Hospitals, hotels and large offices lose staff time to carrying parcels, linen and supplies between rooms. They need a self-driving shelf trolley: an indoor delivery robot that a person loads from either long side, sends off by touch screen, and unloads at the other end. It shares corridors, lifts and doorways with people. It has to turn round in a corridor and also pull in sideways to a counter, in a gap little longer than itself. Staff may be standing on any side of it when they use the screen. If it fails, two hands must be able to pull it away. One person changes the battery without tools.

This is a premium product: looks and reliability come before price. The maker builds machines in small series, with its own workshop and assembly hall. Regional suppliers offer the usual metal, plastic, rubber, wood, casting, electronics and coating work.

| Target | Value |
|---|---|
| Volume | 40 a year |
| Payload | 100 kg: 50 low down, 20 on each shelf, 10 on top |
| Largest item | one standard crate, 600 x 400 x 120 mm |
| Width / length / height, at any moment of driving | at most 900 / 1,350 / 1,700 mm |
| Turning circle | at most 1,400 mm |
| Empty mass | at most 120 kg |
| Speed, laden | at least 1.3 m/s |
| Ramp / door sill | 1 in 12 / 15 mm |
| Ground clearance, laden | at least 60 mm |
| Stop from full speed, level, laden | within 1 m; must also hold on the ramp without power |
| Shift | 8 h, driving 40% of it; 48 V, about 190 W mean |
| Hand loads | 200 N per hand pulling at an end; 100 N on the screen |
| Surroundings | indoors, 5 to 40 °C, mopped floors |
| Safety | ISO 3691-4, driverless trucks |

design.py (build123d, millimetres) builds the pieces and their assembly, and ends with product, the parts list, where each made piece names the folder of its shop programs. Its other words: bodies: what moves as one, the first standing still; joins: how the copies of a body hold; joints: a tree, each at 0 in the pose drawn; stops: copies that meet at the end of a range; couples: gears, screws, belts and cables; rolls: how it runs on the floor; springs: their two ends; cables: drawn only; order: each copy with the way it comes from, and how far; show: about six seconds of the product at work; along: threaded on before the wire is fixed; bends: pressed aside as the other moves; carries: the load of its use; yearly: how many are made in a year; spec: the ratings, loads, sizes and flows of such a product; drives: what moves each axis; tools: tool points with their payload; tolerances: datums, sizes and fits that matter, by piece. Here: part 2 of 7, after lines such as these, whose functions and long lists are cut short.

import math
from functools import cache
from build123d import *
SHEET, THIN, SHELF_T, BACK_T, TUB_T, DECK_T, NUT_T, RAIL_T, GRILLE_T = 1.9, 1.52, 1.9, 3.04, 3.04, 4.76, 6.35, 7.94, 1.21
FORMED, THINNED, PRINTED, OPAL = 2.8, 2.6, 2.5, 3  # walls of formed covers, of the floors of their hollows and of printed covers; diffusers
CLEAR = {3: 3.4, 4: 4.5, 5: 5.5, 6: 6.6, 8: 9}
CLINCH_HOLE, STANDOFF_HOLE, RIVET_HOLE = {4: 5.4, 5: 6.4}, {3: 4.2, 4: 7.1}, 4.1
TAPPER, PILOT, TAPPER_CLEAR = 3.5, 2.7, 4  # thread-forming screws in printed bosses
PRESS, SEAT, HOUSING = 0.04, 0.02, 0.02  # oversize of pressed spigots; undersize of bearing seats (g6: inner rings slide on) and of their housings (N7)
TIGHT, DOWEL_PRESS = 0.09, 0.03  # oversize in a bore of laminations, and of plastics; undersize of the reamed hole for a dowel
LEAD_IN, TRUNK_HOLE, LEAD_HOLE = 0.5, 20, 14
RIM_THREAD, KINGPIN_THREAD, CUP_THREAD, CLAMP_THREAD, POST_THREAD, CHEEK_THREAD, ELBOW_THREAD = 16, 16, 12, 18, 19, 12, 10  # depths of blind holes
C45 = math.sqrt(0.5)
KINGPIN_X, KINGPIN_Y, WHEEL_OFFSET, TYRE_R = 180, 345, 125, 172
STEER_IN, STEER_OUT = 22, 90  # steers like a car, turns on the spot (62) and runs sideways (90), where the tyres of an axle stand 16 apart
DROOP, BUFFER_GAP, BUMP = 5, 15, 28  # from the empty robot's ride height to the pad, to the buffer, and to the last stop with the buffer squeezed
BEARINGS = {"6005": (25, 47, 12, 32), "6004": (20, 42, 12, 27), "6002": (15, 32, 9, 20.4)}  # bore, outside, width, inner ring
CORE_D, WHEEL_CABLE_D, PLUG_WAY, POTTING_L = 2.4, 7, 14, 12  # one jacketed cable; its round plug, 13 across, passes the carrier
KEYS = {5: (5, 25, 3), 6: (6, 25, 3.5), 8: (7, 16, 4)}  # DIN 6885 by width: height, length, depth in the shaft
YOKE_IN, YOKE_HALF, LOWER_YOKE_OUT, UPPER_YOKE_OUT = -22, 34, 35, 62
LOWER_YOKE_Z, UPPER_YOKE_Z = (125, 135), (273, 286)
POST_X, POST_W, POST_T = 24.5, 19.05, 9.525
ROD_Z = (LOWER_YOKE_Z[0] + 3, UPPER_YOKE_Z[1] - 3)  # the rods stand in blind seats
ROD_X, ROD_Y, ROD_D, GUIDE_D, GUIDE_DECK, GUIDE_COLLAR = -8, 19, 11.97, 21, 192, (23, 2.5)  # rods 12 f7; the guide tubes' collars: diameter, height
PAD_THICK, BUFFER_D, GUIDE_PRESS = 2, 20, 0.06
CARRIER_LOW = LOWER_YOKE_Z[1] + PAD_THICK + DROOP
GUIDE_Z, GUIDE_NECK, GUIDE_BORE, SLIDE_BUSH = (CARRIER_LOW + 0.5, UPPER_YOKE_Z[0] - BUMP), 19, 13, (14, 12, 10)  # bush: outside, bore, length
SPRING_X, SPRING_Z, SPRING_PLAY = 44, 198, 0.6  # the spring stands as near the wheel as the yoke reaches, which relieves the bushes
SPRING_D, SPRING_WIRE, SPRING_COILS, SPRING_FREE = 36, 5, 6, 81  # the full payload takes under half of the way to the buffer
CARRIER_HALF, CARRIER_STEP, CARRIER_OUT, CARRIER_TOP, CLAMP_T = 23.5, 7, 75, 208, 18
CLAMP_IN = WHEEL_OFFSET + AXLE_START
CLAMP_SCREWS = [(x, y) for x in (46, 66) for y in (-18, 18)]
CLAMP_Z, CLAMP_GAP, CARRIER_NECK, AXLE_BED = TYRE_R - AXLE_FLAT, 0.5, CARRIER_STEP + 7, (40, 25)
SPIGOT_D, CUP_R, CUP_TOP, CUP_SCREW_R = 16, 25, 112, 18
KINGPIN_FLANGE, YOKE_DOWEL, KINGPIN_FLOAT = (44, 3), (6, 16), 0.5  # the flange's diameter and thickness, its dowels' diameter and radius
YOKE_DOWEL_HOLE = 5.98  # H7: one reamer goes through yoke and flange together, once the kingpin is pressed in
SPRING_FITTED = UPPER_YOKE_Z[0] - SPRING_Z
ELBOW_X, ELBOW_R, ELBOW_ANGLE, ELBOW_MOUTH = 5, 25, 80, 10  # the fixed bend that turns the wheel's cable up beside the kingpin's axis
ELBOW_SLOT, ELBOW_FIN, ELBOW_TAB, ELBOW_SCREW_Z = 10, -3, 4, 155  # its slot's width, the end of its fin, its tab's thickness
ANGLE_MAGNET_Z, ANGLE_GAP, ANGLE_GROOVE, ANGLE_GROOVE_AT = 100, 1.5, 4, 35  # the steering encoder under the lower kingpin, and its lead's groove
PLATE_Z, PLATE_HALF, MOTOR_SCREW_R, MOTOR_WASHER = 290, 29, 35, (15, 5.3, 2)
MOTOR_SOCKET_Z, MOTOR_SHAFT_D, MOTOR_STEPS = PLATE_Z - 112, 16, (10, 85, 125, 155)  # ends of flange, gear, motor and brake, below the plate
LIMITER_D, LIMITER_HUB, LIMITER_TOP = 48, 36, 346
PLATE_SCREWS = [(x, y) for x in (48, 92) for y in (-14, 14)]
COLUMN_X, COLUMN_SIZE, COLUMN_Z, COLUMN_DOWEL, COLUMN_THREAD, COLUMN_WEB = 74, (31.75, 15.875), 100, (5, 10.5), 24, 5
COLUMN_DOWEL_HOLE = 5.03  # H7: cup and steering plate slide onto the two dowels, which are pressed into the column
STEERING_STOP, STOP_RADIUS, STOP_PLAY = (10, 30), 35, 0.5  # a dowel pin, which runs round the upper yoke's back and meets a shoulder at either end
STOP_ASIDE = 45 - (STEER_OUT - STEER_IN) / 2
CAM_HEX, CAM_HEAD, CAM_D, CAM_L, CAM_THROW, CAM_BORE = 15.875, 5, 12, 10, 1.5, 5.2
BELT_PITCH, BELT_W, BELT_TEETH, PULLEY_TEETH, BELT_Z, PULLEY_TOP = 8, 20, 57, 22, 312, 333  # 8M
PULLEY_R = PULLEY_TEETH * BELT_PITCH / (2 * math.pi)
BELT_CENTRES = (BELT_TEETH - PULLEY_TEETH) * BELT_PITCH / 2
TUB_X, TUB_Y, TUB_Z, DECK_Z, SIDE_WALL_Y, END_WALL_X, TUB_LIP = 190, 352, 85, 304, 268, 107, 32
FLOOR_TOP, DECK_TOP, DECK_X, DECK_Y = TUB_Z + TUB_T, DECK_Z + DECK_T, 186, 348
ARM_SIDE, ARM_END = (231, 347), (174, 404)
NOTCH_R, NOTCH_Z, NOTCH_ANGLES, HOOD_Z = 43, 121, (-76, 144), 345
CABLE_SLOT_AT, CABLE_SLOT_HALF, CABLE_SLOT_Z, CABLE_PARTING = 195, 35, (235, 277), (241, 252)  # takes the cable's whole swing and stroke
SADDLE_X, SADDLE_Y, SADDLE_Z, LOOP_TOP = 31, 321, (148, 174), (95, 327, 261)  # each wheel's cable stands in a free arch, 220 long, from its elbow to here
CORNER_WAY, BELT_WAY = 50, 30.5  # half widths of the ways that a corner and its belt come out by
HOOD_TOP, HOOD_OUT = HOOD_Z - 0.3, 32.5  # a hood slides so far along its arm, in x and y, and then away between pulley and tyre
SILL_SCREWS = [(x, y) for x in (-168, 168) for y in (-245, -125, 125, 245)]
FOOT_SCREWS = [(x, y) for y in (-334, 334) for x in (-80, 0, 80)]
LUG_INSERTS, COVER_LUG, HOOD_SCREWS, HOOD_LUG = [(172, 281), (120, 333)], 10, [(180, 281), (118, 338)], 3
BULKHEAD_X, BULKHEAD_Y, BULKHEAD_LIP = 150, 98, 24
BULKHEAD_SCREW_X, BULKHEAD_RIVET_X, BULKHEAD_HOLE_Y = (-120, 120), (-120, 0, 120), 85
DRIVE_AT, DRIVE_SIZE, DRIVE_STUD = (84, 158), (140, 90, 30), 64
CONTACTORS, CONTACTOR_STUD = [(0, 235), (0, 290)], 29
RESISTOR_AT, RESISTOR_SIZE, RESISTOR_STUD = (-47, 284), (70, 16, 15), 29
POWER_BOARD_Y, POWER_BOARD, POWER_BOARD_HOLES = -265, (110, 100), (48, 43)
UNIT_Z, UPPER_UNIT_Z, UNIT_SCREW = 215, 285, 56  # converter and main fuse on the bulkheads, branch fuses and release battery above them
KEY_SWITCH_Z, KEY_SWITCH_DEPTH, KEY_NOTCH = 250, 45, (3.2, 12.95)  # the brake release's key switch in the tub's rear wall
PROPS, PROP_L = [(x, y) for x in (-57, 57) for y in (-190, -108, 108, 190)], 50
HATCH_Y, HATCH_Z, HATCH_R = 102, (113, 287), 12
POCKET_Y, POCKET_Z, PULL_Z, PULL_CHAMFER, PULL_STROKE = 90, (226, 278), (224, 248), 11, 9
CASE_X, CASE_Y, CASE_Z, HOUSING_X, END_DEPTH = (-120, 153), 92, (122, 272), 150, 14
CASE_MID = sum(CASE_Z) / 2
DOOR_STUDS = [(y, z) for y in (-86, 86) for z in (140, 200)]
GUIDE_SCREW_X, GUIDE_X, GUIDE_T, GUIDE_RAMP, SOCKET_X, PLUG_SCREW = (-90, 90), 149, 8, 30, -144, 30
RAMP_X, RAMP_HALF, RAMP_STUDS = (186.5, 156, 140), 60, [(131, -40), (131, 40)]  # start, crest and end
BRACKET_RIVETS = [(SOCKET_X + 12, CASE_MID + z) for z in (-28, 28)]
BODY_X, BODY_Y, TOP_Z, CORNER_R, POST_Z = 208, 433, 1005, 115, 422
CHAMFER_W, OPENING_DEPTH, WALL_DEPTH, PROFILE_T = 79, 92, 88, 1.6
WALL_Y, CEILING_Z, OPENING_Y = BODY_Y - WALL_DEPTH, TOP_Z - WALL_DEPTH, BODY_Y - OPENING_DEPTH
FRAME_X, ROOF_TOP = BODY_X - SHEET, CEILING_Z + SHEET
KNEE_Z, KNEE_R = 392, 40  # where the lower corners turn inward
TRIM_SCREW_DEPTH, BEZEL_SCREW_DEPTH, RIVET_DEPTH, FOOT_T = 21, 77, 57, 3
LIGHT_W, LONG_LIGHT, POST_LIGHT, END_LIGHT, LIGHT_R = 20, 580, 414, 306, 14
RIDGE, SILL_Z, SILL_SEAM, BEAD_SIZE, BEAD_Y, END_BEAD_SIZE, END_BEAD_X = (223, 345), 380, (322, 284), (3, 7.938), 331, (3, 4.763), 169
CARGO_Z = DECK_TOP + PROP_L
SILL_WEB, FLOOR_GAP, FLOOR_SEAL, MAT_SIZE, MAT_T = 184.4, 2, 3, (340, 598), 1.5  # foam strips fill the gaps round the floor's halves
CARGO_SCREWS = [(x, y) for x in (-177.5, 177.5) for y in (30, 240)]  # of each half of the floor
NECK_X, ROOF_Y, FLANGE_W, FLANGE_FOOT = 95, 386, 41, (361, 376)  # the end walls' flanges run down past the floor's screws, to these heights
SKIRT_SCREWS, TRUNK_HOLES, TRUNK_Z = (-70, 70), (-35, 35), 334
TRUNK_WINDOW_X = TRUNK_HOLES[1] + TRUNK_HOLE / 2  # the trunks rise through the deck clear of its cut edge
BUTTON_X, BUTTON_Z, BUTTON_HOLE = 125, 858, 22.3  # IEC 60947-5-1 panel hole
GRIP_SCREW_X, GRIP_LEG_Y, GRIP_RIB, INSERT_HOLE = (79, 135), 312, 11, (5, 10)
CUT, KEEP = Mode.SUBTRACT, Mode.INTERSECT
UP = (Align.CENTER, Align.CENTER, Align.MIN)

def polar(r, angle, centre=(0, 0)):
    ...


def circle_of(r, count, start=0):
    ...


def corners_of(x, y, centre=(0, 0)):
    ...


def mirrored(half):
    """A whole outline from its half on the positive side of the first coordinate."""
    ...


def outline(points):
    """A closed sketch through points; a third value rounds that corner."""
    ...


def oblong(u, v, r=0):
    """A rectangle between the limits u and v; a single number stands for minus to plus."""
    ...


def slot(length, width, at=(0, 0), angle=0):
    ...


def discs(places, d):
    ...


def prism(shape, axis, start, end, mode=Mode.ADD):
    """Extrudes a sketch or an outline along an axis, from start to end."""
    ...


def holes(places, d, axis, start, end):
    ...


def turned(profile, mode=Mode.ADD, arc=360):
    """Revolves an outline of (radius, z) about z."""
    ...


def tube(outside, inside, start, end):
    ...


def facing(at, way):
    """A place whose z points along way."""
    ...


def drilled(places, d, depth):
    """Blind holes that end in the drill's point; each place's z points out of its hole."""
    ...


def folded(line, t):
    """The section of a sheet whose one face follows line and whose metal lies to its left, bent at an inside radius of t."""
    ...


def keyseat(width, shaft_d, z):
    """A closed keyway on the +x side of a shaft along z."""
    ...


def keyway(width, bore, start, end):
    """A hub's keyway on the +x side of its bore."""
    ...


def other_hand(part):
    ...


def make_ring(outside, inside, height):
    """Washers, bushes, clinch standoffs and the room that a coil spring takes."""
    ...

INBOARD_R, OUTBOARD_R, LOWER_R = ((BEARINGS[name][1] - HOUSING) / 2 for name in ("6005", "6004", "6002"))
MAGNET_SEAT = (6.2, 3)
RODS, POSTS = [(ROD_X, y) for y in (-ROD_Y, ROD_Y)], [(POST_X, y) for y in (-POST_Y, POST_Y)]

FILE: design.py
ROD_SEAT, ROD_SEAT_Z = ROD_D - PRESS, (ROD_Z[0], ROD_Z[1] + 0.5)  # the posts, not the rods, space the yokes


def yoke(reach, z, end_radius):
    prism([(YOKE_IN, -YOKE_HALF, 6), (reach, -YOKE_HALF, end_radius), (reach, YOKE_HALF, end_radius), (YOKE_IN, YOKE_HALF, 6)], "Z", *z)
    holes([(0, 0)], SPIGOT_D, "Z", *z)
    holes(RODS, ROD_SEAT, "Z", *ROD_SEAT_Z)
    holes(POSTS, CLEAR[5], "Z", *z)


def make_lower_yoke():
    with BuildPart() as plate:
        yoke(LOWER_YOKE_OUT, LOWER_YOKE_Z, 1)
    return plate.part


YOKE_DOWELS = circle_of(YOKE_DOWEL[1], 2)


def make_upper_yoke():
    half, pin_r = (STEER_IN + STEER_OUT) / 2, STEERING_STOP[0] / 2
    apex = (pin_r / math.sin(math.radians(half)), 0)
    with BuildSketch() as track:  # the stop pin's way
        add(outline([apex, *[polar(3 * STOP_RADIUS, 180 + side * half, apex) for side in (-1, 1)]]))
        Circle(STOP_RADIUS - pin_r - STOP_PLAY, mode=CUT)
        fillet(track.vertices().sort_by_distance((0, 0, 0))[:2], pin_r + STOP_PLAY)
    with BuildPart() as plate:
        yoke(UPPER_YOKE_OUT, UPPER_YOKE_Z, 14)
        prism(track.sketch, "Z", *UPPER_YOKE_Z, CUT)
        holes(YOKE_DOWELS, YOKE_DOWEL_HOLE, "Z", *UPPER_YOKE_Z)
        holes([(SPRING_X, 0)], 6, "Z", *UPPER_YOKE_Z)  # the buffer's stud
    return plate.part


def make_rebound_pad():
    with BuildPart() as pad:
        prism(oblong((YOKE_IN + 2, CARRIER_STEP), YOKE_HALF - 2, 4), "Z", 0, PAD_THICK)
        holes(RODS, 16, "Z", 0, PAD_THICK)
    return pad.part


POST_L = UPPER_YOKE_Z[0] - LOWER_YOKE_Z[1]


def make_post():
    with BuildPart() as post:
        Box(POST_W, POST_T, POST_L, align=UP)
        drilled([facing((0, 0, POST_L), (0, 0, 1)), facing((0, 0, 0), (0, 0, -1))], 5, POST_THREAD)
    return post.part


ELBOW_SLOT_PLAN = slot(2 * (ELBOW_FIN - YOKE_IN) + ELBOW_SLOT, ELBOW_SLOT, (YOKE_IN, 0))
ELBOW_END, ELBOW_WAY = polar(ELBOW_R, -90 - ELBOW_ANGLE, (ELBOW_X, TYRE_R + ELBOW_R)), polar(1, 180 - ELBOW_ANGLE)  # as (x, z)


def make_axle_carrier():
    low, wide = CARRIER_LOW, YOKE_HALF - 1
    with BuildPart() as carrier:
        prism([(YOKE_IN, -wide, 5), (CARRIER_STEP, -wide, 2), (CARRIER_STEP, -CARRIER_HALF, 7), (CARRIER_OUT, -CARRIER_HALF, 2), (CARRIER_OUT, CARRIER_HALF, 2), (CARRIER_STEP, CARRIER_HALF, 7), (CARRIER_STEP, wide, 2), (YOKE_IN, wide, 5)], "Z", low, CARRIER_TOP)
        prism(oblong((YOKE_IN, CARRIER_NECK), wide), "Z", GUIDE_DECK, CARRIER_TOP, CUT)  # the guide tubes' deck
        prism(oblong((CARRIER_NECK, CARRIER_OUT), wide), "Z", low, CLAMP_Z + CLAMP_GAP, CUT)  # leaves the clamp 0.5 to draw up
        holes(RODS, GUIDE_D, "Z", low, CARRIER_TOP)
        prism(slot(*AXLE_BED, (0, TYRE_R + (AXLE_BED[1] - AXLE_BED[0]) / 2), 90), "X", CLAMP_IN - 0.5, CARRIER_OUT, CUT)  # the axle's bed
        holes([(0, TYRE_R)], PLUG_WAY, "X", YOKE_IN, CARRIER_OUT)
        holes([(SPRING_X, 0)], SPRING_D + SPRING_PLAY, "Z", SPRING_Z, CARRIER_TOP)  # the spring's seat
        prism(ELBOW_SLOT_PLAN, "Z", TYRE_R, GUIDE_DECK, CUT)
        drilled([facing((*p, CLAMP_Z + CLAMP_GAP), (0, 0, -1)) for p in CLAMP_SCREWS], 6, CLAMP_THREAD)
        drilled([facing((YOKE_IN, 0, ELBOW_SCREW_Z), (-1, 0, 0))], 4, ELBOW_THREAD)
    return carrier.part


def make_lead_elbow():
    """Holds the wheel's cable still round its bend; it snaps on from the side, where the carrier then shuts it"""
    bore, back, half = WHEEL_CABLE_D / 2 + 0.1, YOKE_IN - ELBOW_TAB, ELBOW_SLOT / 2 - 0.1
    mouth = Plane((ELBOW_END[0], 0, ELBOW_END[1]), x_dir=(0, 1, 0), z_dir=(ELBOW_WAY[0], 0, ELBOW_WAY[1]))
    with BuildSketch() as way:
        Circle(bore)
        add(oblong((0, PLUG_WAY), bore - 0.6))
    with BuildPart() as bell:
        turned([(0, 0), (bore + 3, 0), (bore + 4, ELBOW_MOUTH, 1), (bore + 1.5, ELBOW_MOUTH), (bore, ELBOW_MOUTH / 2), (0, ELBOW_MOUTH / 2)])
    with BuildPart() as elbow:
        foot, inner = ELBOW_SCREW_Z - 5, polar(ELBOW_R - bore - 3, -90 - ELBOW_ANGLE, (ELBOW_X, TYRE_R + ELBOW_R))
        prism([(back, foot), (YOKE_IN, foot), (YOKE_IN, TYRE_R), (ELBOW_FIN, TYRE_R), (ELBOW_FIN, TYRE_R + 11), inner, ELBOW_END, (back, ELBOW_END[1])], "Y", -half, half)
        prism(discs([(0, TYRE_R)], PLUG_WAY - 0.3), "X", back, ELBOW_X)
        add(mouth.location * bell.part)
        revolve(mouth * way.sketch, Axis((ELBOW_X, 0, TYRE_R + ELBOW_R), (0, -1, 0)), ELBOW_ANGLE, mode=CUT)
        extrude(mouth * way.sketch, amount=ELBOW_MOUTH, mode=CUT)
        holes([(0, ELBOW_SCREW_Z)], CLEAR[4], "X", back, YOKE_IN)
    return elbow.part


def make_axle_clamp():
    with BuildPart() as clamp:
        prism(oblong((CLAMP_IN, CARRIER_OUT), CARRIER_HALF, 2), "Z", CLAMP_Z - CLAMP_T, CLAMP_Z)
        holes(CLAMP_SCREWS, CLEAR[6], "Z", CLAMP_Z - CLAMP_T, CLAMP_Z)
    return clamp.part


GUIDE_R, COLLAR_R, COLLAR_TOP = (GUIDE_D + GUIDE_PRESS) / 2, GUIDE_COLLAR[0] / 2, GUIDE_DECK + GUIDE_COLLAR[1]
GUIDE_FOOT = [(GUIDE_R - 0.4, GUIDE_Z[0]), (GUIDE_R, GUIDE_Z[0] + 1.5), (GUIDE_R, GUIDE_DECK), (COLLAR_R, GUIDE_DECK)]
GUIDE_HEAD = [(GUIDE_NECK / 2 - LEAD_IN, GUIDE_Z[1]), (GUIDE_NECK / 2, GUIDE_Z[1] - LEAD_IN), (GUIDE_NECK / 2, COLLAR_TOP, 1.5), (COLLAR_R, COLLAR_TOP)]
GUIDE_SEATS = [
    [(SLIDE_BUSH[0] / 2 + 0.3, end), (SLIDE_BUSH[0] / 2, end + 0.8 * way), (SLIDE_BUSH[0] / 2, end + SLIDE_BUSH[2] * way), (GUIDE_BORE / 2, end + SLIDE_BUSH[2] * way)]
    for end, way in zip(GUIDE_Z, (1, -1))
]


def make_guide_tube():  # sets two bushes far apart against the wheel's moment, and holds their grease between them
    with BuildPart() as guide:
        turned(GUIDE_FOOT + GUIDE_HEAD[::-1] + GUIDE_SEATS[1] + GUIDE_SEATS[0][::-1])
    return guide.part


def make_road_spring():  # drawn as the room that its coils take
    return make_ring(SPRING_D, SPRING_D - 2 * SPRING_WIRE, SPRING_FITTED)


def make_buffer():  # stands inside the spring, which its foot centres
    length, r, foot = SPRING_FITTED - BUFFER_GAP, BUFFER_D / 2, (SPRING_D - SPRING_PLAY) / 2 - SPRING_WIRE
    with BuildPart() as buffer:
        turned([(0, -length), (r - 3, -length), (r, 10 - length), (r, -9), (foot, -6), (foot, 0), (3, 0), (3, 10), (0, 10)])
    return buffer.part


SPIGOT_R = (SPIGOT_D + PRESS) / 2
KINGPIN_TOP, KINGPIN_KEY_Z, KINGPIN_FLANGE_TOP = PULLEY_TOP - 0.5, BELT_Z + 6, UPPER_YOKE_Z[1] + KINGPIN_FLANGE[1]
UPPER_KINGPIN_FOOT = [(SPIGOT_R - 0.4, UPPER_YOKE_Z[0]), (SPIGOT_R, UPPER_YOKE_Z[0] + 0.8), (SPIGOT_R, UPPER_YOKE_Z[1]), (KINGPIN_FLANGE[0] / 2, UPPER_YOKE_Z[1])]
UPPER_KINGPIN_HEAD = [(9.5, KINGPIN_TOP), (10 - SEAT / 2, KINGPIN_TOP - 1), (10 - SEAT / 2, PLATE_Z), (12.5, PLATE_Z), (12.5, KINGPIN_FLANGE_TOP), (KINGPIN_FLANGE[0] / 2, KINGPIN_FLANGE_TOP)]
LOWER_KINGPIN_HEAD = [(SPIGOT_R - 0.4, LOWER_YOKE_Z[1] - 0.5), (SPIGOT_R, LOWER_YOKE_Z[1] - 1.5), (SPIGOT_R, LOWER_YOKE_Z[0]), (10, LOWER_YOKE_Z[0])]
LOWER_KINGPIN_FOOT = [(7, CUP_TOP - 10), (7.5 - SEAT / 2, CUP_TOP - 9), (7.5 - SEAT / 2, CUP_TOP + KINGPIN_FLOAT), (10, CUP_TOP + KINGPIN_FLOAT)]  # finds its own height in its bearing, and is then held by retaining compound


def make_upper_kingpin():  # two dowels in its flange pass the steering torque to the yoke
    with BuildPart() as pin:
        turned([(0, UPPER_YOKE_Z[0]), *UPPER_KINGPIN_FOOT, *UPPER_KINGPIN_HEAD[::-1], (0, KINGPIN_TOP)])
        holes(YOKE_DOWELS, YOKE_DOWEL_HOLE, "Z", UPPER_YOKE_Z[1], KINGPIN_FLANGE_TOP)
        keyseat(6, 20, KINGPIN_KEY_Z)
        drilled([Pos(0, 0, KINGPIN_TOP)], 6, KINGPIN_THREAD)
    return pin.part


def make_lower_kingpin():
    with BuildPart() as pin:
        turned([(0, LOWER_KINGPIN_FOOT[0][1]), *LOWER_KINGPIN_FOOT, *LOWER_KINGPIN_HEAD[::-1], (0, LOWER_KINGPIN_HEAD[0][1])])
        holes([(0, 0)], MAGNET_SEAT[0], "Z", ANGLE_MAGNET_Z, ANGLE_MAGNET_Z + MAGNET_SEAT[1])  # the magnet stands out of the steel
    return pin.part


CUP_BORES = [(2 * LOWER_R, CUP_TOP - 9), (26, CUP_TOP - 11), (12, FLOOR_TOP)]  # diameter and floor: bearing seat, relief, the encoder's bore
CUP_GROOVES = [slot(CUP_R + 8, ANGLE_GROOVE, polar(CUP_R / 2 + 4, side * ANGLE_GROOVE_AT), side * ANGLE_GROOVE_AT) for side in (-1, 1)]  # one for the corners of either hand
CUP_TAIL, CUP_THREADS = (COLUMN_X + 18, 10), circle_of(CUP_SCREW_R, 4)
COLUMN_DOWELS, COLUMN_L = [(COLUMN_X + side * COLUMN_DOWEL[1], 0) for side in (-1, 1)], PLATE_Z - COLUMN_Z


def column_seat(start, end):
    holes([(COLUMN_X, 0)], CLEAR[8], "Z", start, end)
    holes(COLUMN_DOWELS, COLUMN_DOWEL_HOLE, "Z", start, end)

def make_bearing_cup():
    with BuildPart() as cup:
        prism(discs([(0, 0)], 2 * CUP_R), "Z", FLOOR_TOP, CUP_TOP)
        prism(oblong((0, CUP_TAIL[0]), CUP_TAIL[1], 3), "Z", FLOOR_TOP, COLUMN_Z)
        fillet(cup.edges().filter_by(Axis.Z).filter_by(lambda e: abs(abs(e.center().Y) - CUP_TAIL[1]) < 0.01 and e.center().X < CUP_R), 8)
        for d, floor in CUP_BORES:
            holes([(0, 0)], d, "Z", floor, CUP_TOP)
        for groove in CUP_GROOVES:
            prism(groove, "Z", FLOOR_TOP, FLOOR_TOP + ANGLE_GROOVE, CUT)
        column_seat(FLOOR_TOP, COLUMN_Z)
        drilled([facing((*p, FLOOR_TOP), (0, 0, -1)) for p in CUP_THREADS], 5, CUP_THREAD)
    return cup.part


DOWEL_DEPTH, COLUMN_POCKET = 11, (COLUMN_L - 2 * COLUMN_THREAD - 12, 20)


def make_corner_column():
    """Dowelled between cup and steering plate, it holds the kingpin's two bearings in line and takes the wheel's moment"""
    with BuildPart() as column:
        Box(*COLUMN_SIZE, COLUMN_L, align=UP)
        prism(slot(*COLUMN_POCKET, (0, COLUMN_L / 2), 90), "Y", COLUMN_WEB - COLUMN_SIZE[1] / 2, COLUMN_SIZE[1] / 2, CUT)
        for z, way in ((0, -1), (COLUMN_L, 1)):
            drilled([facing((0, 0, z), (0, 0, way))], 8, COLUMN_THREAD)
            drilled([facing((x - COLUMN_X, 0, z), (0, 0, way)) for x, _ in COLUMN_DOWELS], COLUMN_DOWEL[0] - DOWEL_PRESS, DOWEL_DEPTH)
    return column.part


CAM_AT, *MOTOR_SCREWS = [polar(MOTOR_SCREW_R, angle, (BELT_CENTRES, 0)) for angle in (0, 90, 180, 270)]  # all clear of the belt's runs
STOP_HOLES = [polar(STOP_RADIUS, side * STOP_ASIDE) for side in (-1, 1)]  # one for the corners of either hand
BELT_TAKE_UP, PLATE_BORE, MOTOR_PILOT = 2 * CAM_THROW, 36, 40.2
MOTOR_SLOT, CAM_SLOT = slot(MOTOR_PILOT + BELT_TAKE_UP, MOTOR_PILOT, (BELT_CENTRES, 0)), slot(CAM_D + BELT_TAKE_UP, CAM_D, CAM_AT, 90)


def make_steering_plate():
    reach = MOTOR_SCREW_R + 16
    half = [(-PLATE_HALF, PLATE_HALF, 20), (BELT_CENTRES + PLATE_HALF - reach, PLATE_HALF, 10), (BELT_CENTRES, reach, 12), (CAM_AT[0] + CAM_D / 2 + 6, 9, 8)]
    with BuildPart() as plate:
        prism(half + [(x, -y, r) for x, y, r in half[::-1]], "Z", PLATE_Z, DECK_Z)
        holes([(0, 0)], BEARINGS["6004"][1] - HOUSING, "Z", PLATE_Z, PLATE_Z + 12)
        holes([(0, 0)], PLATE_BORE, "Z", PLATE_Z, DECK_Z)
        holes(PLATE_SCREWS, 6, "Z", PLATE_Z, DECK_Z)
        holes(STOP_HOLES, STEERING_STOP[0] - DOWEL_PRESS, "Z", PLATE_Z, DECK_Z)
        column_seat(PLATE_Z, DECK_Z)
        for opening in (MOTOR_SLOT, CAM_SLOT, *[slot(CLEAR[5] + BELT_TAKE_UP, CLEAR[5], place) for place in MOTOR_SCREWS]):  # the motor slides in these
            prism(opening, "Z", PLATE_Z, DECK_Z, CUT)
    return plate.part


CAM_SPIGOT = [(CAM_D / 2 - LEAD_IN, -CAM_L), (CAM_D / 2 - 0.05, LEAD_IN - CAM_L), (CAM_D / 2 - 0.05, 0)]


def make_belt_cam():  # turned with a spanner, it draws the motor's rearmost screw back and tightens the belt
    with BuildPart() as cam:
        with BuildSketch():
            RegularPolygon(CAM_HEX / 2, 6, major_radius=False)
        extrude(amount=CAM_HEAD)
        turned([(0, -CAM_L), *CAM_SPIGOT, (0, 0)])
        holes([(0, -CAM_THROW)], CAM_BORE, "Z", -CAM_L, CAM_HEAD)
    return cam.part


MOTOR_THREADS = circle_of(MOTOR_SCREW_R, 4, 45)


def make_steering_motor():  # short enough to drop clear of its plate inside the tub
    flange, gear, winding, tail = (PLATE_Z - step for step in MOTOR_STEPS)
    with BuildPart() as motor:
        prism(oblong(31, 31, 6), "Z", flange, PLATE_Z)
        turned([(0, PLATE_Z + 3), (20, PLATE_Z + 3), (20, PLATE_Z), (30, PLATE_Z), (30, gear), (0, gear)])  # planetary gear
        prism(oblong(28.5, 28.5, 9), "Z", winding, gear)
        turned(oblong((0, 26), (tail, winding)))  # brake and encoder
        prism(oblong((28, 40), 10, 2), "Z", MOTOR_SOCKET_Z - 10, MOTOR_SOCKET_Z + 10)
        holes([(0, 0)], 20.1, "Z", PLATE_Z - 25, PLATE_Z + 3)
        holes(MOTOR_THREADS, 5, "Z", flange, PLATE_Z)
    return motor.part


def make_steering_shaft():
    r, (height, length, depth) = MOTOR_SHAFT_D / 2, KEYS[5]
    with BuildPart() as shaft:
        turned([(0, PLATE_Z - 24.9), (10, PLATE_Z - 24.9), (10, PLATE_Z + 12), (r, PLATE_Z + 12), (r, KINGPIN_TOP), (0, KINGPIN_TOP)])
        prism(slot(length, 5, (0, KINGPIN_KEY_Z), 90), "X", r - depth, r - depth + height)  # its key
        holes([(0, 0)], 5, "Z", KINGPIN_TOP - 14, KINGPIN_TOP)
    return shaft.part


def pulley_teeth():
    tip = PULLEY_R - 0.69
    with BuildSketch(Plane.XY.offset(BELT_Z - 0.5), mode=Mode.PRIVATE) as teeth:
        Circle(tip)
        with PolarLocations(tip, PULLEY_TEETH, 180 / PULLEY_TEETH):
            SlotOverall(7, 5.6, mode=CUT)
    extrude(teeth.sketch, amount=PULLEY_TOP - BELT_Z + 0.5)


def make_kingpin_pulley():
    with BuildPart() as pulley:
        pulley_teeth()
        turned([(0, PLATE_Z + 12), (13.4, PLATE_Z + 12), (16, PLATE_Z + 14), (16, BELT_Z), (0, BELT_Z)])
        holes([(0, 0)], 20, "Z", PLATE_Z, PULLEY_TOP)
        keyway(6, 20, PLATE_Z, PULLEY_TOP)
    return pulley.part


def make_motor_pulley():  # held between the torque limiter's linings
    with BuildPart() as pulley:
        pulley_teeth()
        tube(60, LIMITER_D + 1, BELT_Z - 1.5, BELT_Z - 0.5)
        tube(60, LIMITER_D + 1, PULLEY_TOP - 0.5, PULLEY_TOP + 0.5)
        holes([(0, 0)], LIMITER_HUB, "Z", PLATE_Z, PULLEY_TOP)
    return pulley.part


def make_torque_limiter():  # a knock on the tyre slips it before gear or belt are overloaded
    r, hub, nut = LIMITER_D / 2, LIMITER_HUB / 2, LIMITER_TOP - 6
    with BuildPart() as limiter:
        turned([(0, PLATE_Z + 12), (13.4, PLATE_Z + 12), (r, BELT_Z - 5), (r, BELT_Z - 0.5), (hub, BELT_Z - 0.5), (hub, PULLEY_TOP), (r, PULLEY_TOP), (r, nut - 2), (hub, nut), (0, nut)])
        with BuildSketch(Plane.XY.offset(nut)):  # the nut that sets the disc springs
            RegularPolygon(hub, 6, major_radius=False)
        extrude(amount=LIMITER_TOP - nut)
        holes([(0, 0)], MOTOR_SHAFT_D, "Z", PLATE_Z, PULLEY_TOP)
        holes([(0, 0)], 24, "Z", PULLEY_TOP, LIMITER_TOP)
        keyway(5, MOTOR_SHAFT_D, PLATE_Z, PULLEY_TOP)
    return limiter.part


def make_belt():
    with BuildPart() as belt:  # its teeth are left off
        prism(slot(BELT_CENTRES + 2 * PULLEY_R + 3.1, 2 * PULLEY_R + 3.1, (BELT_CENTRES / 2, 0)), "Z", BELT_Z, BELT_Z + BELT_W)
        prism(slot(BELT_CENTRES + 2 * PULLEY_R - 1.36, 2 * PULLEY_R - 1.36, (BELT_CENTRES / 2, 0)), "Z", BELT_Z, BELT_Z + BELT_W, CUT)
    return belt.part


def make_steering_encoder():  # reads the kingpin itself, so a slip loses no angle; its flat lets the cup drain
    r = CUP_BORES[-1][0] / 2 - 0.05
    with BuildPart() as encoder:
        turned(oblong((0, r), (FLOOR_TOP, ANGLE_MAGNET_Z - ANGLE_GAP)))
        prism(oblong((-r, 1.5 - r), r), "Z", FLOOR_TOP, ANGLE_MAGNET_Z, CUT)
    return encoder.part


# ---------------------------------------------------------------- Chassis
QUARTERS = [(1, 1), (-1, -1), (-1, 1), (1, -1)]
QUARTER_NAMES = ["rear left", "front right", "rear right", "front left"]
KINGPIN = (KINGPIN_X, KINGPIN_Y)


def all_quarters(places):
    return [(sx * x, sy * y) for sx, sy in QUARTERS for x, y in places]


def on_arm(places):
    """Places on a steering plate, as seen on the rear left quarter of the deck."""
    return [(KINGPIN_X - (s - t) * C45, KINGPIN_Y - (s + t) * C45) for s, t in places]


def arm_band(half):
    return [(0, -half), (BELT_CENTRES, -half), (BELT_CENTRES, half), (0, half)]


CUP_SCREWS = on_arm(CUP_THREADS)
FLOOR_STUDS = [
    *all_quarters([(DRIVE_AT[0] + x, DRIVE_AT[1]) for x in (-DRIVE_STUD, DRIVE_STUD)]), *[(x + side, y) for x, y in CONTACTORS for side in (-CONTACTOR_STUD, CONTACTOR_STUD)],
    *[(RESISTOR_AT[0], RESISTOR_AT[1] + y) for y in (-RESISTOR_STUD, RESISTOR_STUD)], *RAMP_STUDS,
]
POWER_BOARD_SCREWS = corners_of(*POWER_BOARD_HOLES, (0, POWER_BOARD_Y))
BULKHEAD_RIVETS = [(x, side * BULKHEAD_HOLE_Y) for side in (1, -1) for x in BULKHEAD_RIVET_X]
BULKHEAD_SCREWS = [(x, side * BULKHEAD_HOLE_Y) for side in (1, -1) for x in BULKHEAD_SCREW_X]


def make_tub():
    flat_x, flat_y, inset = TUB_X - 2 * TUB_T, TUB_Y - 2 * TUB_T, 5
    arm = [(flat_x, ARM_SIDE[1] - ARM_SIDE[0] + inset + flat_x, 20), (ARM_SIDE[0] - inset, ARM_SIDE[1], 4), (ARM_END[0], ARM_END[1] - inset, 4), (flat_y - ARM_END[1] + ARM_END[0] + inset, flat_y, 10)]
    with BuildPart() as tub:
        prism(mirrored([(x, -y, r) for x, y, r in arm[::-1]] + arm), "Z", TUB_Z, FLOOR_TOP)
        for axis, wall, half in (("Y", TUB_X, SIDE_WALL_Y), ("X", TUB_Y, END_WALL_X)):
            prism(folded([(TUB_LIP - wall, DECK_Z), (-wall, DECK_Z), (-wall, TUB_Z), (wall, TUB_Z), (wall, DECK_Z), (wall - TUB_LIP, DECK_Z)], TUB_T), axis, -half, half)
        prism(oblong(HATCH_Y, HATCH_Z, HATCH_R), "X", TUB_X - TUB_T, TUB_X, CUT)
        holes([(0, KEY_SWITCH_Z)], BUTTON_HOLE, "Y", TUB_Y - TUB_T, TUB_Y)
        prism(oblong(KEY_NOTCH[0] / 2, (KEY_SWITCH_Z, KEY_SWITCH_Z + KEY_NOTCH[1])), "Y", TUB_Y - TUB_T, TUB_Y, CUT)
        for sx, sy in QUARTERS:  # mitred lips let a corner slide out
            prism([(sx * x, sy * y) for x, y in on_arm(arm_band(CORNER_WAY))], "Z", DECK_Z - TUB_T, DECK_Z, CUT)
        holes(SILL_SCREWS + FOOT_SCREWS, CLINCH_HOLE[5], "Z", DECK_Z - TUB_T, DECK_Z)
        for places, d in (
            (all_quarters([KINGPIN]), CUP_BORES[-1][0] - 2), (all_quarters(CUP_SCREWS), 6), (all_quarters(on_arm([(COLUMN_X, 0)])), 16), (BULKHEAD_RIVETS, RIVET_HOLE),
            (all_quarters(LUG_INSERTS), CLEAR[4]), (FLOOR_STUDS, 4), (POWER_BOARD_SCREWS, STANDOFF_HOLE[3]),
        ):
            holes(places, d, "Z", TUB_Z, FLOOR_TOP)
    return tub.part


def deck_outline(grown=0):
    reach, x, y = KINGPIN_X + KINGPIN_Y - 30 + grown / C45, DECK_X + grown, DECK_Y + grown
    return mirrored([(reach - y, -y, 5), (x, x - reach, 5), (x, reach - x, 5), (reach - y, y, 5)])


def make_deck():
    (motor_x, motor_y), (cam_x, cam_y), room = *on_arm([(BELT_CENTRES, 0), CAM_AT]), MOTOR_SCREW_R + 1
    with BuildPart() as deck:
        prism(deck_outline(), "Z", DECK_Z, DECK_TOP)
        prism(oblong(BULKHEAD_X, 72, 15), "Z", DECK_Z, DECK_TOP, CUT)
        for end in (1, -1):
            near = end * (BULKHEAD_Y + 6)
            for window in (
                oblong(TRUNK_WINDOW_X, (near, end * 305), 15), *[oblong(x, (near, end * 190), 12) for x in ((-156, -72), (72, 156))],
                oblong(motor_x + room, (end * (motor_y - room), end * (motor_y + room)), 10),  # room for the motors' pulleys, screws and washers
                oblong(cam_x + 18, (end * (cam_y - 18), end * motor_y), 12),  # and for the belts' cams and their spanner
            ):
                prism(window, "Z", DECK_Z, DECK_TOP, CUT)
        for places, d in (
            (SILL_SCREWS + FOOT_SCREWS + BULKHEAD_SCREWS, CLEAR[5]), (all_quarters(on_arm(PLATE_SCREWS)), CLEAR[6]), (all_quarters(on_arm([(COLUMN_X, 0)])), 15),
            (all_quarters(HOOD_SCREWS) + PROPS, 4),
        ):
            holes(places, d, "Z", DECK_Z, DECK_TOP)
    return deck.part


UNIT_SCREWS = [(x, z) for z in (UNIT_Z, UPPER_UNIT_Z) for x in (-UNIT_SCREW, UNIT_SCREW)]
GUIDE_SCREW_Z = (CASE_Z[0] - GUIDE_T / 2, CASE_Z[1] + 0.6 + GUIDE_T / 2)


def make_bulkhead():
    back = BULKHEAD_Y + SHEET
    with BuildPart() as bulkhead:
        prism(folded([(back - BULKHEAD_LIP, FLOOR_TOP), (back, FLOOR_TOP), (back, DECK_Z), (back - BULKHEAD_LIP, DECK_Z)], SHEET), "X", -BULKHEAD_X, BULKHEAD_X)
        holes([(x, BULKHEAD_HOLE_Y) for x in BULKHEAD_RIVET_X], RIVET_HOLE, "Z", FLOOR_TOP, FLOOR_TOP + SHEET)
        holes([(x, BULKHEAD_HOLE_Y) for x in BULKHEAD_SCREW_X], CLINCH_HOLE[5], "Z", DECK_Z - SHEET, DECK_Z)
        holes([(x, z) for x in GUIDE_SCREW_X for z in GUIDE_SCREW_Z], TAPPER_CLEAR, "Y", BULKHEAD_Y, back)
        holes([(side * x, z) for x, z in BRACKET_RIVETS for side in (1, -1)], RIVET_HOLE, "Y", BULKHEAD_Y, back)
        holes(UNIT_SCREWS, CLINCH_HOLE[4], "Y", BULKHEAD_Y, back)
    return bulkhead.part


def make_battery_guide():
    side = BULKHEAD_Y - CASE_Y - 0.5
    with BuildPart() as guide:
        prism([(0, -GUIDE_T), (0, 12), (-side, 12), (-side, 0), (-16, 0), (-16, -GUIDE_T)], "X", -GUIDE_X, GUIDE_X)
        for end in (-1, 1):  # lead-ins
            prism([(end * GUIDE_X, 2 - GUIDE_T), (end * GUIDE_X, 0), (end * (GUIDE_X - GUIDE_RAMP), 0)], "Y", -16, -side, CUT)
            prism([(end * GUIDE_X, -1.5), (end * GUIDE_X, -side), (end * (GUIDE_X - GUIDE_RAMP), -side)], "Z", 2 - GUIDE_T, 12, CUT)
        holes([(x, -GUIDE_T / 2) for x in GUIDE_SCREW_X], PILOT, "Y", -13, 0)
    return guide.part


def make_battery_ramp():  # lifts the pack from the hatch's edge onto its guides
    (start, crest, end), foot = RAMP_X, RAMP_STUDS[0][0] - 8
    low, high, floor = HATCH_Z[0] - 0.3, CASE_Z[0] - 0.3, FLOOR_TOP + 3
    with BuildPart() as ramp:
        prism([(foot, FLOOR_TOP), (start - 4, FLOOR_TOP), (start, FLOOR_TOP + 4), (start, low), (crest, high), (end, high), (end, floor), (foot, floor)], "Y", -RAMP_HALF, RAMP_HALF)
        prism([(end + PRINTED, floor), (start - 5, floor), (start - PRINTED, floor + 2.5), (start - PRINTED, low - 2), (crest, high - PRINTED), (end + PRINTED, high - PRINTED)], "Y", -RAMP_HALF, RAMP_HALF, CUT)
        holes(RAMP_STUDS, CLEAR[4], "Z", FLOOR_TOP, floor)
    return ramp.part


def make_socket_bracket():
    back = SOCKET_X - SHEET
    with BuildPart() as bracket:
        prism(folded([(back + 24, BULKHEAD_Y), (back, BULKHEAD_Y), (back, -BULKHEAD_Y), (back + 24, -BULKHEAD_Y)], SHEET), "Z", CASE_MID - 40, CASE_MID + 40)
        holes(BRACKET_RIVETS, RIVET_HOLE, "Y", -BULKHEAD_Y, BULKHEAD_Y)
        holes([(y, CASE_MID) for y in (-PLUG_SCREW, PLUG_SCREW)], CLINCH_HOLE[4], "X", back, SOCKET_X)
        prism(oblong(20, (CASE_MID - 9, CASE_MID + 9), 3), "X", back, SOCKET_X, CUT)
    return bracket.part


def arm_outline(inset=0):
    """The plan of a chassis arm between the tub's side wall and end wall; with an inset, the room in it, open to the tub."""
    x, y, slant, past = TUB_X - inset, TUB_Y - inset, inset / C45, 5 * bool(inset)
    side, end = ARM_SIDE[1] - ARM_SIDE[0] + slant, ARM_END[1] - ARM_END[0] - slant
    return [
        (END_WALL_X + 0.3 - past, SIDE_WALL_Y + 0.3 - past), (x, SIDE_WALL_Y + 0.3 - past), (x, x + side, 88 + inset), (ARM_SIDE[0] - slant, ARM_SIDE[1], 5 - inset),
        (ARM_END[0], ARM_END[1] - slant, 5 - inset), (y - end, y, 33 + inset), (END_WALL_X + 0.3 - past, y),
    ]


def fork_gap(grown, start):
    """What the upright sweeps between the jaws."""
    first, last = NOTCH_ANGLES[0] - 1.5 * grown, NOTCH_ANGLES[1] + 1.5 * grown
    with BuildSketch() as plan:
        with Locations(KINGPIN):
            Circle(NOTCH_R + grown)
        add(outline([KINGPIN, *[polar(120, first + (last - first) * k / 4, KINGPIN) for k in range(5)]]))
    with BuildPart() as gap:
        prism(plan.sketch, "Z", start, PLATE_Z)
    return gap.part


def lugs(places, floor, height, reach, hole):
    """Feet that reach from an arm's two flanks to their screws."""
    (x0, y0), (x1, y1) = places
    prism(oblong((x0 - 4.5, TUB_X + reach), (y0 - 6, y0 + 6), 1), "Z", floor, floor + height)
    prism(oblong((x1 - 6, x1 + 6), (y1 - 6, TUB_Y + reach), 1), "Z", floor, floor + height)
    holes(places, hole, "Z", floor, floor + height)


def ring_sector(inner, outer, half_angle, z):
    with BuildPart() as sector:
        revolve(Plane.XZ.rotated((0, 0, -half_angle)) * oblong((inner, outer), z), Axis.Z, 2 * half_angle)
    return sector.part


def make_lead_brush():  # shuts the cable's slot against spray and grit; its bristles are drawn as a sheet, parted at the cable
    wall, (low, high) = NOTCH_R + PRINTED, CABLE_SLOT_Z
    with BuildPart() as brush:
        add(ring_sector(wall, wall + 1.5, CABLE_SLOT_HALF + 4, (low - 4, high + 4)))
        add(ring_sector(wall - 1, wall + 3, CABLE_SLOT_HALF, CABLE_PARTING), mode=CUT)
    return brush.part


def make_lead_saddle():  # two wheels' cables snap into it, and leave it upward through bell mouths
    (low, top), wall, bore = SADDLE_Z, TUB_Y - TUB_T, WHEEL_CABLE_D / 2
    with BuildPart() as clip:
        turned([(bore, low), (bore + 2, low), (bore + 2, top - 8), (bore + 3.5, top), (bore + 1.5, top), (bore, top - 8)])
        prism(oblong(1.5, (bore + 1, wall - SADDLE_Y)), "Z", low, top - 8)
        prism(oblong(bore - 0.6, (-2 * bore - 1, 0)), "Z", low, top, CUT)
    with BuildPart() as saddle:
        prism(oblong(SADDLE_X + 12, (low - 5, top), 4), "Y", wall - 3, wall)
        with Locations((-SADDLE_X, SADDLE_Y), (SADDLE_X, SADDLE_Y)):
            add(clip.part)
    return saddle.part


@cache
def make_corner_cover_left():
    with BuildPart() as room:
        prism(arm_outline(PRINTED), "Z", TUB_Z, PLATE_Z)
        add(fork_gap(PRINTED, NOTCH_Z - PRINTED), mode=CUT)
    with BuildPart() as cover:
        prism(arm_outline(), "Z", TUB_Z, PLATE_Z)
        add([room.part, fork_gap(0, NOTCH_Z)], mode=CUT)
        holes([KINGPIN], 24, "Z", TUB_Z, NOTCH_Z)
        add(Pos(*KINGPIN) * Rot(0, 0, CABLE_SLOT_AT) * ring_sector(NOTCH_R - 1, NOTCH_R + PRINTED + 1, CABLE_SLOT_HALF, CABLE_SLOT_Z), mode=CUT)  # the wheel's cable swings in this slot
        lugs(LUG_INSERTS, FLOOR_TOP, COVER_LUG, -1, INSERT_HOLE[0])  # screwed from under the tub
    return cover.part


def make_corner_cover_right():
    return other_hand(make_corner_cover_left())


def on_sill(s, depth):
    """A point s up the sill's slope from its ridge, and so deep under it."""
    return RIDGE[0] - (s + depth) * C45, RIDGE[1] + (s - depth) * C45


NOSE_X, KNEE = RIDGE[0] - 2, KNEE_Z - HOOD_Z
SKIRT_Y = BODY_Y - KNEE * C45
SILL_PLANE = Plane((RIDGE[0], 0, RIDGE[1]), x_dir=(0, 1, 0), z_dir=(C45, 0, C45))


def side_flare(inset=0):
    return [(TUB_X - inset, DECK_Z + 0.4 * inset), (NOSE_X - inset, DECK_Z + NOSE_X - TUB_X + 0.4 * inset), (NOSE_X - inset, HOOD_Z - inset), (TUB_X - 20, HOOD_Z - inset), (TUB_X - 20, DECK_Z + 0.4 * inset)]


def end_flare(inset=0):
    return [(TUB_Y - inset, DECK_Z + 1.3 * inset), (SKIRT_Y - inset, HOOD_Z - 7 + 1.3 * inset), (SKIRT_Y - inset, HOOD_Z - inset), (TUB_Y - 20, HOOD_Z - inset), (TUB_Y - 20, DECK_Z + 1.3 * inset)]


def knee(inset, start, end, depth=115, low=HOOD_Z, high=POST_Z):
    """What lies behind the lower corner's silver face, from start to end across that face."""
    turn = KNEE_Z + inset * math.tan(math.pi / 8)
    with BuildPart() as solid:
        section = outline([(inset, high), (inset, turn, KNEE_R - inset), (inset + turn - low, low), (depth, low), (depth, high)])
        plane = Plane((BODY_X, BODY_Y, 0), x_dir=(-C45, -C45, 0), z_dir=(-C45, C45, 0))
        extrude(plane.offset(-start) * section, amount=end - start, dir=(C45, -C45, 0))
    return solid.part


def light_outline(length, grown=0):
    """A diffuser: square at the ridge, rounded at its far corners."""
    return outline([(-length / 2 - grown, -grown), (length / 2 + grown, -grown), (length / 2 + grown, LIGHT_W + grown, LIGHT_R + grown), (-length / 2 - grown, LIGHT_W + grown, LIGHT_R + grown)])


@cache
def make_corner_hood_left():
    """The arm's upper jaw. Two screws under the cargo floor hold it, and it slides off along the arm."""
    seam = SIDE_WALL_Y + 0.3
    with BuildPart() as room:
        prism(arm_outline(PRINTED), "Z", PLATE_Z, HOOD_Z - PRINTED)
        prism(side_flare(PRINTED), "Y", seam - 5, KINGPIN_Y)
        prism(end_flare(PRINTED), "X", END_WALL_X - 5, ARM_END[0])
        prism(oblong((END_WALL_X - 5, SILL_WEB), (seam - 5, WALL_Y + 25)), "Z", DECK_TOP + 10, HOOD_Z)
    with BuildPart() as guard:  # closes the jaw round the steering plate, and keeps fingers from the belt
        prism(arm_outline(), "Z", PLATE_Z, PLATE_Z + PRINTED)
        prism(Pos(*KINGPIN) * Rot(0, 0, 45) * oblong((-150, PLATE_HALF + 1.5), PLATE_HALF + 1.5, 21), "Z", PLATE_Z, DECK_Z, CUT)
        prism(deck_outline(2), "Z", PLATE_Z, DECK_Z, CUT)
    with BuildPart() as hood:
        prism(arm_outline(), "Z", PLATE_Z, HOOD_Z)
        prism(side_flare(), "Y", seam, KINGPIN_Y)
        prism(end_flare(), "X", END_WALL_X + 0.3, ARM_END[0])
        add(room.part, mode=CUT)
        add(guard.solids())
        prism([(0, HOOD_Z - PRINTED), (LONG_LIGHT / 2 + 2, HOOD_Z - PRINTED), (LONG_LIGHT / 2 + 2, HOOD_TOP), (BODY_Y, HOOD_TOP), (BODY_Y, HOOD_Z), (0, HOOD_Z)], "X", 0, 300, CUT)  # clear of diffuser and bezel
        lugs(HOOD_SCREWS, DECK_TOP, HOOD_LUG, 4.5, CLEAR[4])
    return hood.part


def make_corner_hood_right():
    return other_hand(make_corner_hood_left())


@cache
def make_foot_bezel_left():
    """The lower corner of the black bezel, which stays on the body."""
    slope, wall = SILL_Z - RIDGE[1], PRINTED / C45
    with BuildPart() as hollow:
        add(knee(PRINTED + 3, 0, CHAMFER_W - PRINTED, high=POST_Z + 1))
        prism(oblong((0, 300), (0, OPENING_Y + PRINTED)), "Z", 0, POST_Z + 1, CUT)
        prism([(SILL_WEB + PRINTED, HOOD_Z), (RIDGE[0] - wall, HOOD_Z), (SILL_WEB + PRINTED, HOOD_Z + RIDGE[0] - wall - SILL_WEB - PRINTED)], "Y", LONG_LIGHT / 2 + 3, OPENING_Y + PRINTED)
        prism(Pos(*KINGPIN) * Rot(0, 0, 45) * slot(BELT_CENTRES + 2 * BELT_WAY, 2 * BELT_WAY, (-BELT_CENTRES / 2, 0)), "Z", HOOD_Z, PULLEY_TOP + BELT_W + 2)  # the belt lifts off its pulley in here
    with BuildPart() as bezel:
        add(knee(3, 7, CHAMFER_W))
        prism([(SILL_WEB, HOOD_Z), RIDGE, (RIDGE[0] - slope, SILL_Z), (SILL_WEB, SILL_Z)], "Y", SIDE_WALL_Y, OPENING_Y)
        fillet(bezel.edges().filter_by(lambda e: abs(abs(e.tangent_at(0).Z) - 3**-0.5) < 0.01 and e.center().Y < OPENING_Y - 5), 25)  # the valley
        prism(oblong((0, SILL_WEB), (0, BODY_Y)), "Z", 0, POST_Z, CUT)
        prism(oblong(OPENING_Y, (SILL_Z, 2 * POST_Z), KNEE_R), "X", 0, 300, CUT)
        add(hollow.part, mode=CUT)
        prism(oblong((SILL_WEB, FRAME_X - 2 * SHEET), (FLANGE_FOOT[0], SILL_Z + 20)), "Y", OPENING_Y + 1, WALL_Y)  # bonded to the end wall
        extrude(SILL_PLANE * Pos(0, 1) * light_outline(LONG_LIGHT, 0.2), amount=-OPAL, mode=CUT)
        seam = [(SILL_SEAM[0], 0), (SILL_SEAM[1], slope / C45)]
        extrude(SILL_PLANE.offset(1) * outline(seam + [(y + 1, s) for y, s in seam[::-1]]), amount=-1.6, mode=CUT)
        holes([on_sill(11, 7)], 5, "Y", SIDE_WALL_Y, LONG_LIGHT / 2 + 4)  # the sill light's lead
    return bezel.part


def make_foot_bezel_right():
    return other_hand(make_foot_bezel_left())

def make_end_skirt():
    half = END_WALL_X
    with BuildPart() as skirt:
        prism([*end_flare()[:3], (SKIRT_Y - PRINTED, HOOD_Z), *end_flare(PRINTED)[1::-1], (TUB_Y - PRINTED, DECK_Z)], "X", -half, half)
        for x in SKIRT_SCREWS:
            prism([(WALL_Y + SHEET, TRUNK_Z - 5), (SKIRT_Y - 14, TRUNK_Z - 5), (SKIRT_Y - 1, TRUNK_Z + 5), (WALL_Y + SHEET, TRUNK_Z + 5)], "X", x - 5, x + 5)
        holes([(x, TRUNK_Z) for x in SKIRT_SCREWS], PILOT, "Y", WALL_Y, WALL_Y + 16)
    return skirt.part


LEDGE_X, LEDGE_SCREWS = 174, [(x, side * y) for x, y in CARGO_SCREWS if x > 0 for side in (1, -1)]
SILL_SECTION = [
    (TUB_X - TUB_LIP + 2, DECK_TOP), (DECK_X + 1, DECK_TOP), (DECK_X + 1, DECK_Z), (TUB_X, DECK_Z), side_flare()[1], (NOSE_X, RIDGE[1] - 2.2),
    on_sill(1, OPAL), on_sill(3.5, OPAL), on_sill(3.5, 10), on_sill(18, 10), on_sill(18, OPAL), on_sill(LIGHT_W + 1.2, OPAL), on_sill(LIGHT_W + 1.2, 0),
    (RIDGE[0] - SILL_Z + RIDGE[1], SILL_Z), (SILL_WEB, SILL_Z), (SILL_WEB, CARGO_Z), (LEDGE_X, CARGO_Z), (LEDGE_X, CARGO_Z - FOOT_T), (SILL_WEB, CARGO_Z - FOOT_T),
    (SILL_WEB, DECK_TOP + FOOT_T), (TUB_X - TUB_LIP + 2, DECK_TOP + FOOT_T),
]
SILL_VOID = [
    (SILL_WEB + PROFILE_T, DECK_TOP + PROFILE_T), (TUB_X + 4, DECK_TOP + PROFILE_T), (NOSE_X - 3.3, DECK_Z + NOSE_X - TUB_X - 1), on_sill(1.9, 11.6), on_sill(19.6, 11.6), on_sill(19.6, 4.6),
    on_sill(LIGHT_W + 2.8, 4.6), on_sill(LIGHT_W + 2.8, PROFILE_T), (SILL_WEB + 3, SILL_Z - PROFILE_T), (SILL_WEB + PROFILE_T, SILL_Z - PROFILE_T),
]


def make_sill():
    with BuildPart() as sill:
        prism(SILL_SECTION, "Y", -SIDE_WALL_Y, SIDE_WALL_Y)
        prism(SILL_VOID, "Y", -SIDE_WALL_Y, SIDE_WALL_Y, CUT)
        holes([p for p in SILL_SCREWS if p[0] > 0], CLEAR[5], "Z", DECK_TOP, DECK_TOP + FOOT_T)
        holes(LEDGE_SCREWS, 3, "Z", CARGO_Z - FOOT_T, CARGO_Z)
    return sill.part


BEADS = {  # section and length; each is parted at the hoods' seams, so that the hoods come off
    "Sill bead": (*BEAD_SIZE, 2 * SIDE_WALL_Y), "Hood side bead": (*BEAD_SIZE, BEAD_Y - SIDE_WALL_Y - 0.3),
    "End bead": (*END_BEAD_SIZE, 2 * END_WALL_X), "Hood end bead": (*END_BEAD_SIZE, END_BEAD_X - END_WALL_X - 0.3),
}


def bead(name):
    thickness, width, length = BEADS[name]
    with BuildPart() as strip:
        Box(thickness, length, width, align=(Align.MIN, Align.CENTER, Align.MAX))
    return strip.part


def make_sill_bead():
    return bead("Sill bead")


def make_hood_side_bead():
    return bead("Hood side bead")


def make_end_bead():
    return bead("End bead")


def make_hood_end_bead():
    return bead("Hood end bead")


def flanged_unit(size, screw):
    """A boxed unit on z = 0 with a mounting ear at each end."""
    length, width, height = size
    prism(oblong(length / 2, width / 2, 4), "Z", 0, 3)
    prism(oblong(screw - 7, width / 2, 4), "Z", 3, height)
    holes([(-screw, 0), (screw, 0)], CLEAR[4], "Z", 0, 3)


def make_servo_drive():
    with BuildPart() as drive:
        flanged_unit(DRIVE_SIZE, DRIVE_STUD)
        with Locations((0, 0, DRIVE_SIZE[2] + 4)):
            with GridLocations(36, 56, 3, 2):  # sockets: supply, two motors, brakes, feedback, CAN and safe torque off
                Box(28, 14, 8)
    return drive.part


def make_contactor():
    with BuildPart() as contactor:
        prism(slot(2 * CONTACTOR_STUD + 14, 30), "Z", 0, 3)
        turned([(0, 0), (21, 0), (21, 52, 3), (0, 52)])
        prism(discs([(0, -11), (0, 11)], 8), "Z", 52, 62)
        holes([(-CONTACTOR_STUD, 0), (CONTACTOR_STUD, 0)], CLEAR[4], "Z", 0, 3)
    return contactor.part


def make_precharge_resistor():
    with BuildPart() as resistor:
        flanged_unit(RESISTOR_SIZE, RESISTOR_STUD)
    return resistor.part


def make_converter():
    with BuildPart() as converter:
        flanged_unit((2 * UNIT_SCREW + 12, 74, 32), UNIT_SCREW)
        with Locations((0, 0, 32)):
            with GridLocations(9, 0, 10, 1):  # fins
                Box(5, 74, 16, mode=CUT)
    return converter.part


def make_fuse_unit():
    with BuildPart() as unit:
        flanged_unit((2 * UNIT_SCREW + 12, 44, 30), UNIT_SCREW)
        prism(oblong(26, 12, 3), "Z", 30, 38)
    return unit.part


def make_branch_fuses():
    with BuildPart() as unit:
        flanged_unit((2 * UNIT_SCREW + 12, 34, 26), UNIT_SCREW)
        with Locations((0, 0, 29)):
            with GridLocations(18, 0, 5, 1):
                Box(5, 19, 6)
    return unit.part


def make_release_battery():
    with BuildPart() as unit:
        flanged_unit((2 * UNIT_SCREW + 12, 34, 50), UNIT_SCREW)
    return unit.part


def make_key_switch_head():  # with its key drawn
    with BuildPart() as head:
        turned([(0, -16), (11, -16), (11, 0), (15, 0), (15, 9, 1.5), (9.5, 9), (9.5, 10), (0, 10)])
        prism(oblong(1.5, (10, KEY_NOTCH[1] - 0.25)), "Z", -1.6, 0)
        prism(oblong(1, 4), "Z", 2, 10, CUT)
        for side in (-1, 1):
            prism(oblong((side * 9, side * 12), 12), "Z", -16, -12, CUT)  # flats for the contact block's collar
    return head.part


def make_key_switch_contacts():
    with BuildPart() as contacts:
        prism(oblong(15, 17), "Z", -20, -12)
        prism(oblong(9, 11.5), "Z", -16, -12, CUT)
        for side in (-1, 1):
            prism(oblong((side * 5, side * 15), 20), "Z", -KEY_SWITCH_DEPTH, -20)
    return contacts.part


def make_power_board():
    with BuildPart() as board:
        prism(oblong(POWER_BOARD[0] / 2, POWER_BOARD[1] / 2), "Z", 0, 1.6)
        holes(corners_of(*POWER_BOARD_HOLES), 3.2, "Z", 0, 1.6)
    return board.part


# ---------------------------------------------------------------- Battery
DOOR_X = TUB_X - TUB_T
HOUSING_Y, HOUSING_Z = HATCH_Y - 1, (CASE_Z[0], HATCH_Z[1] - 2)
BOLT_X, BOLT_Y, PULL_X = DOOR_X - 1.5, (POCKET_Y + 1, POCKET_Y + 7), (DOOR_X - 17, DOOR_X - 0.4)


def make_battery_door():
    with BuildPart() as door:
        prism(oblong(HATCH_Y - 0.8, (HATCH_Z[0] + 0.8, HATCH_Z[1] - 0.8), HATCH_R - 0.8), "X", DOOR_X, TUB_X)
        prism(oblong(POCKET_Y, POCKET_Z, 6), "X", DOOR_X, TUB_X, CUT)
        holes(gauge_lamps(), 4, "X", DOOR_X, TUB_X)
        holes(DOOR_STUDS, 4, "X", DOOR_X, TUB_X)
    return door.part
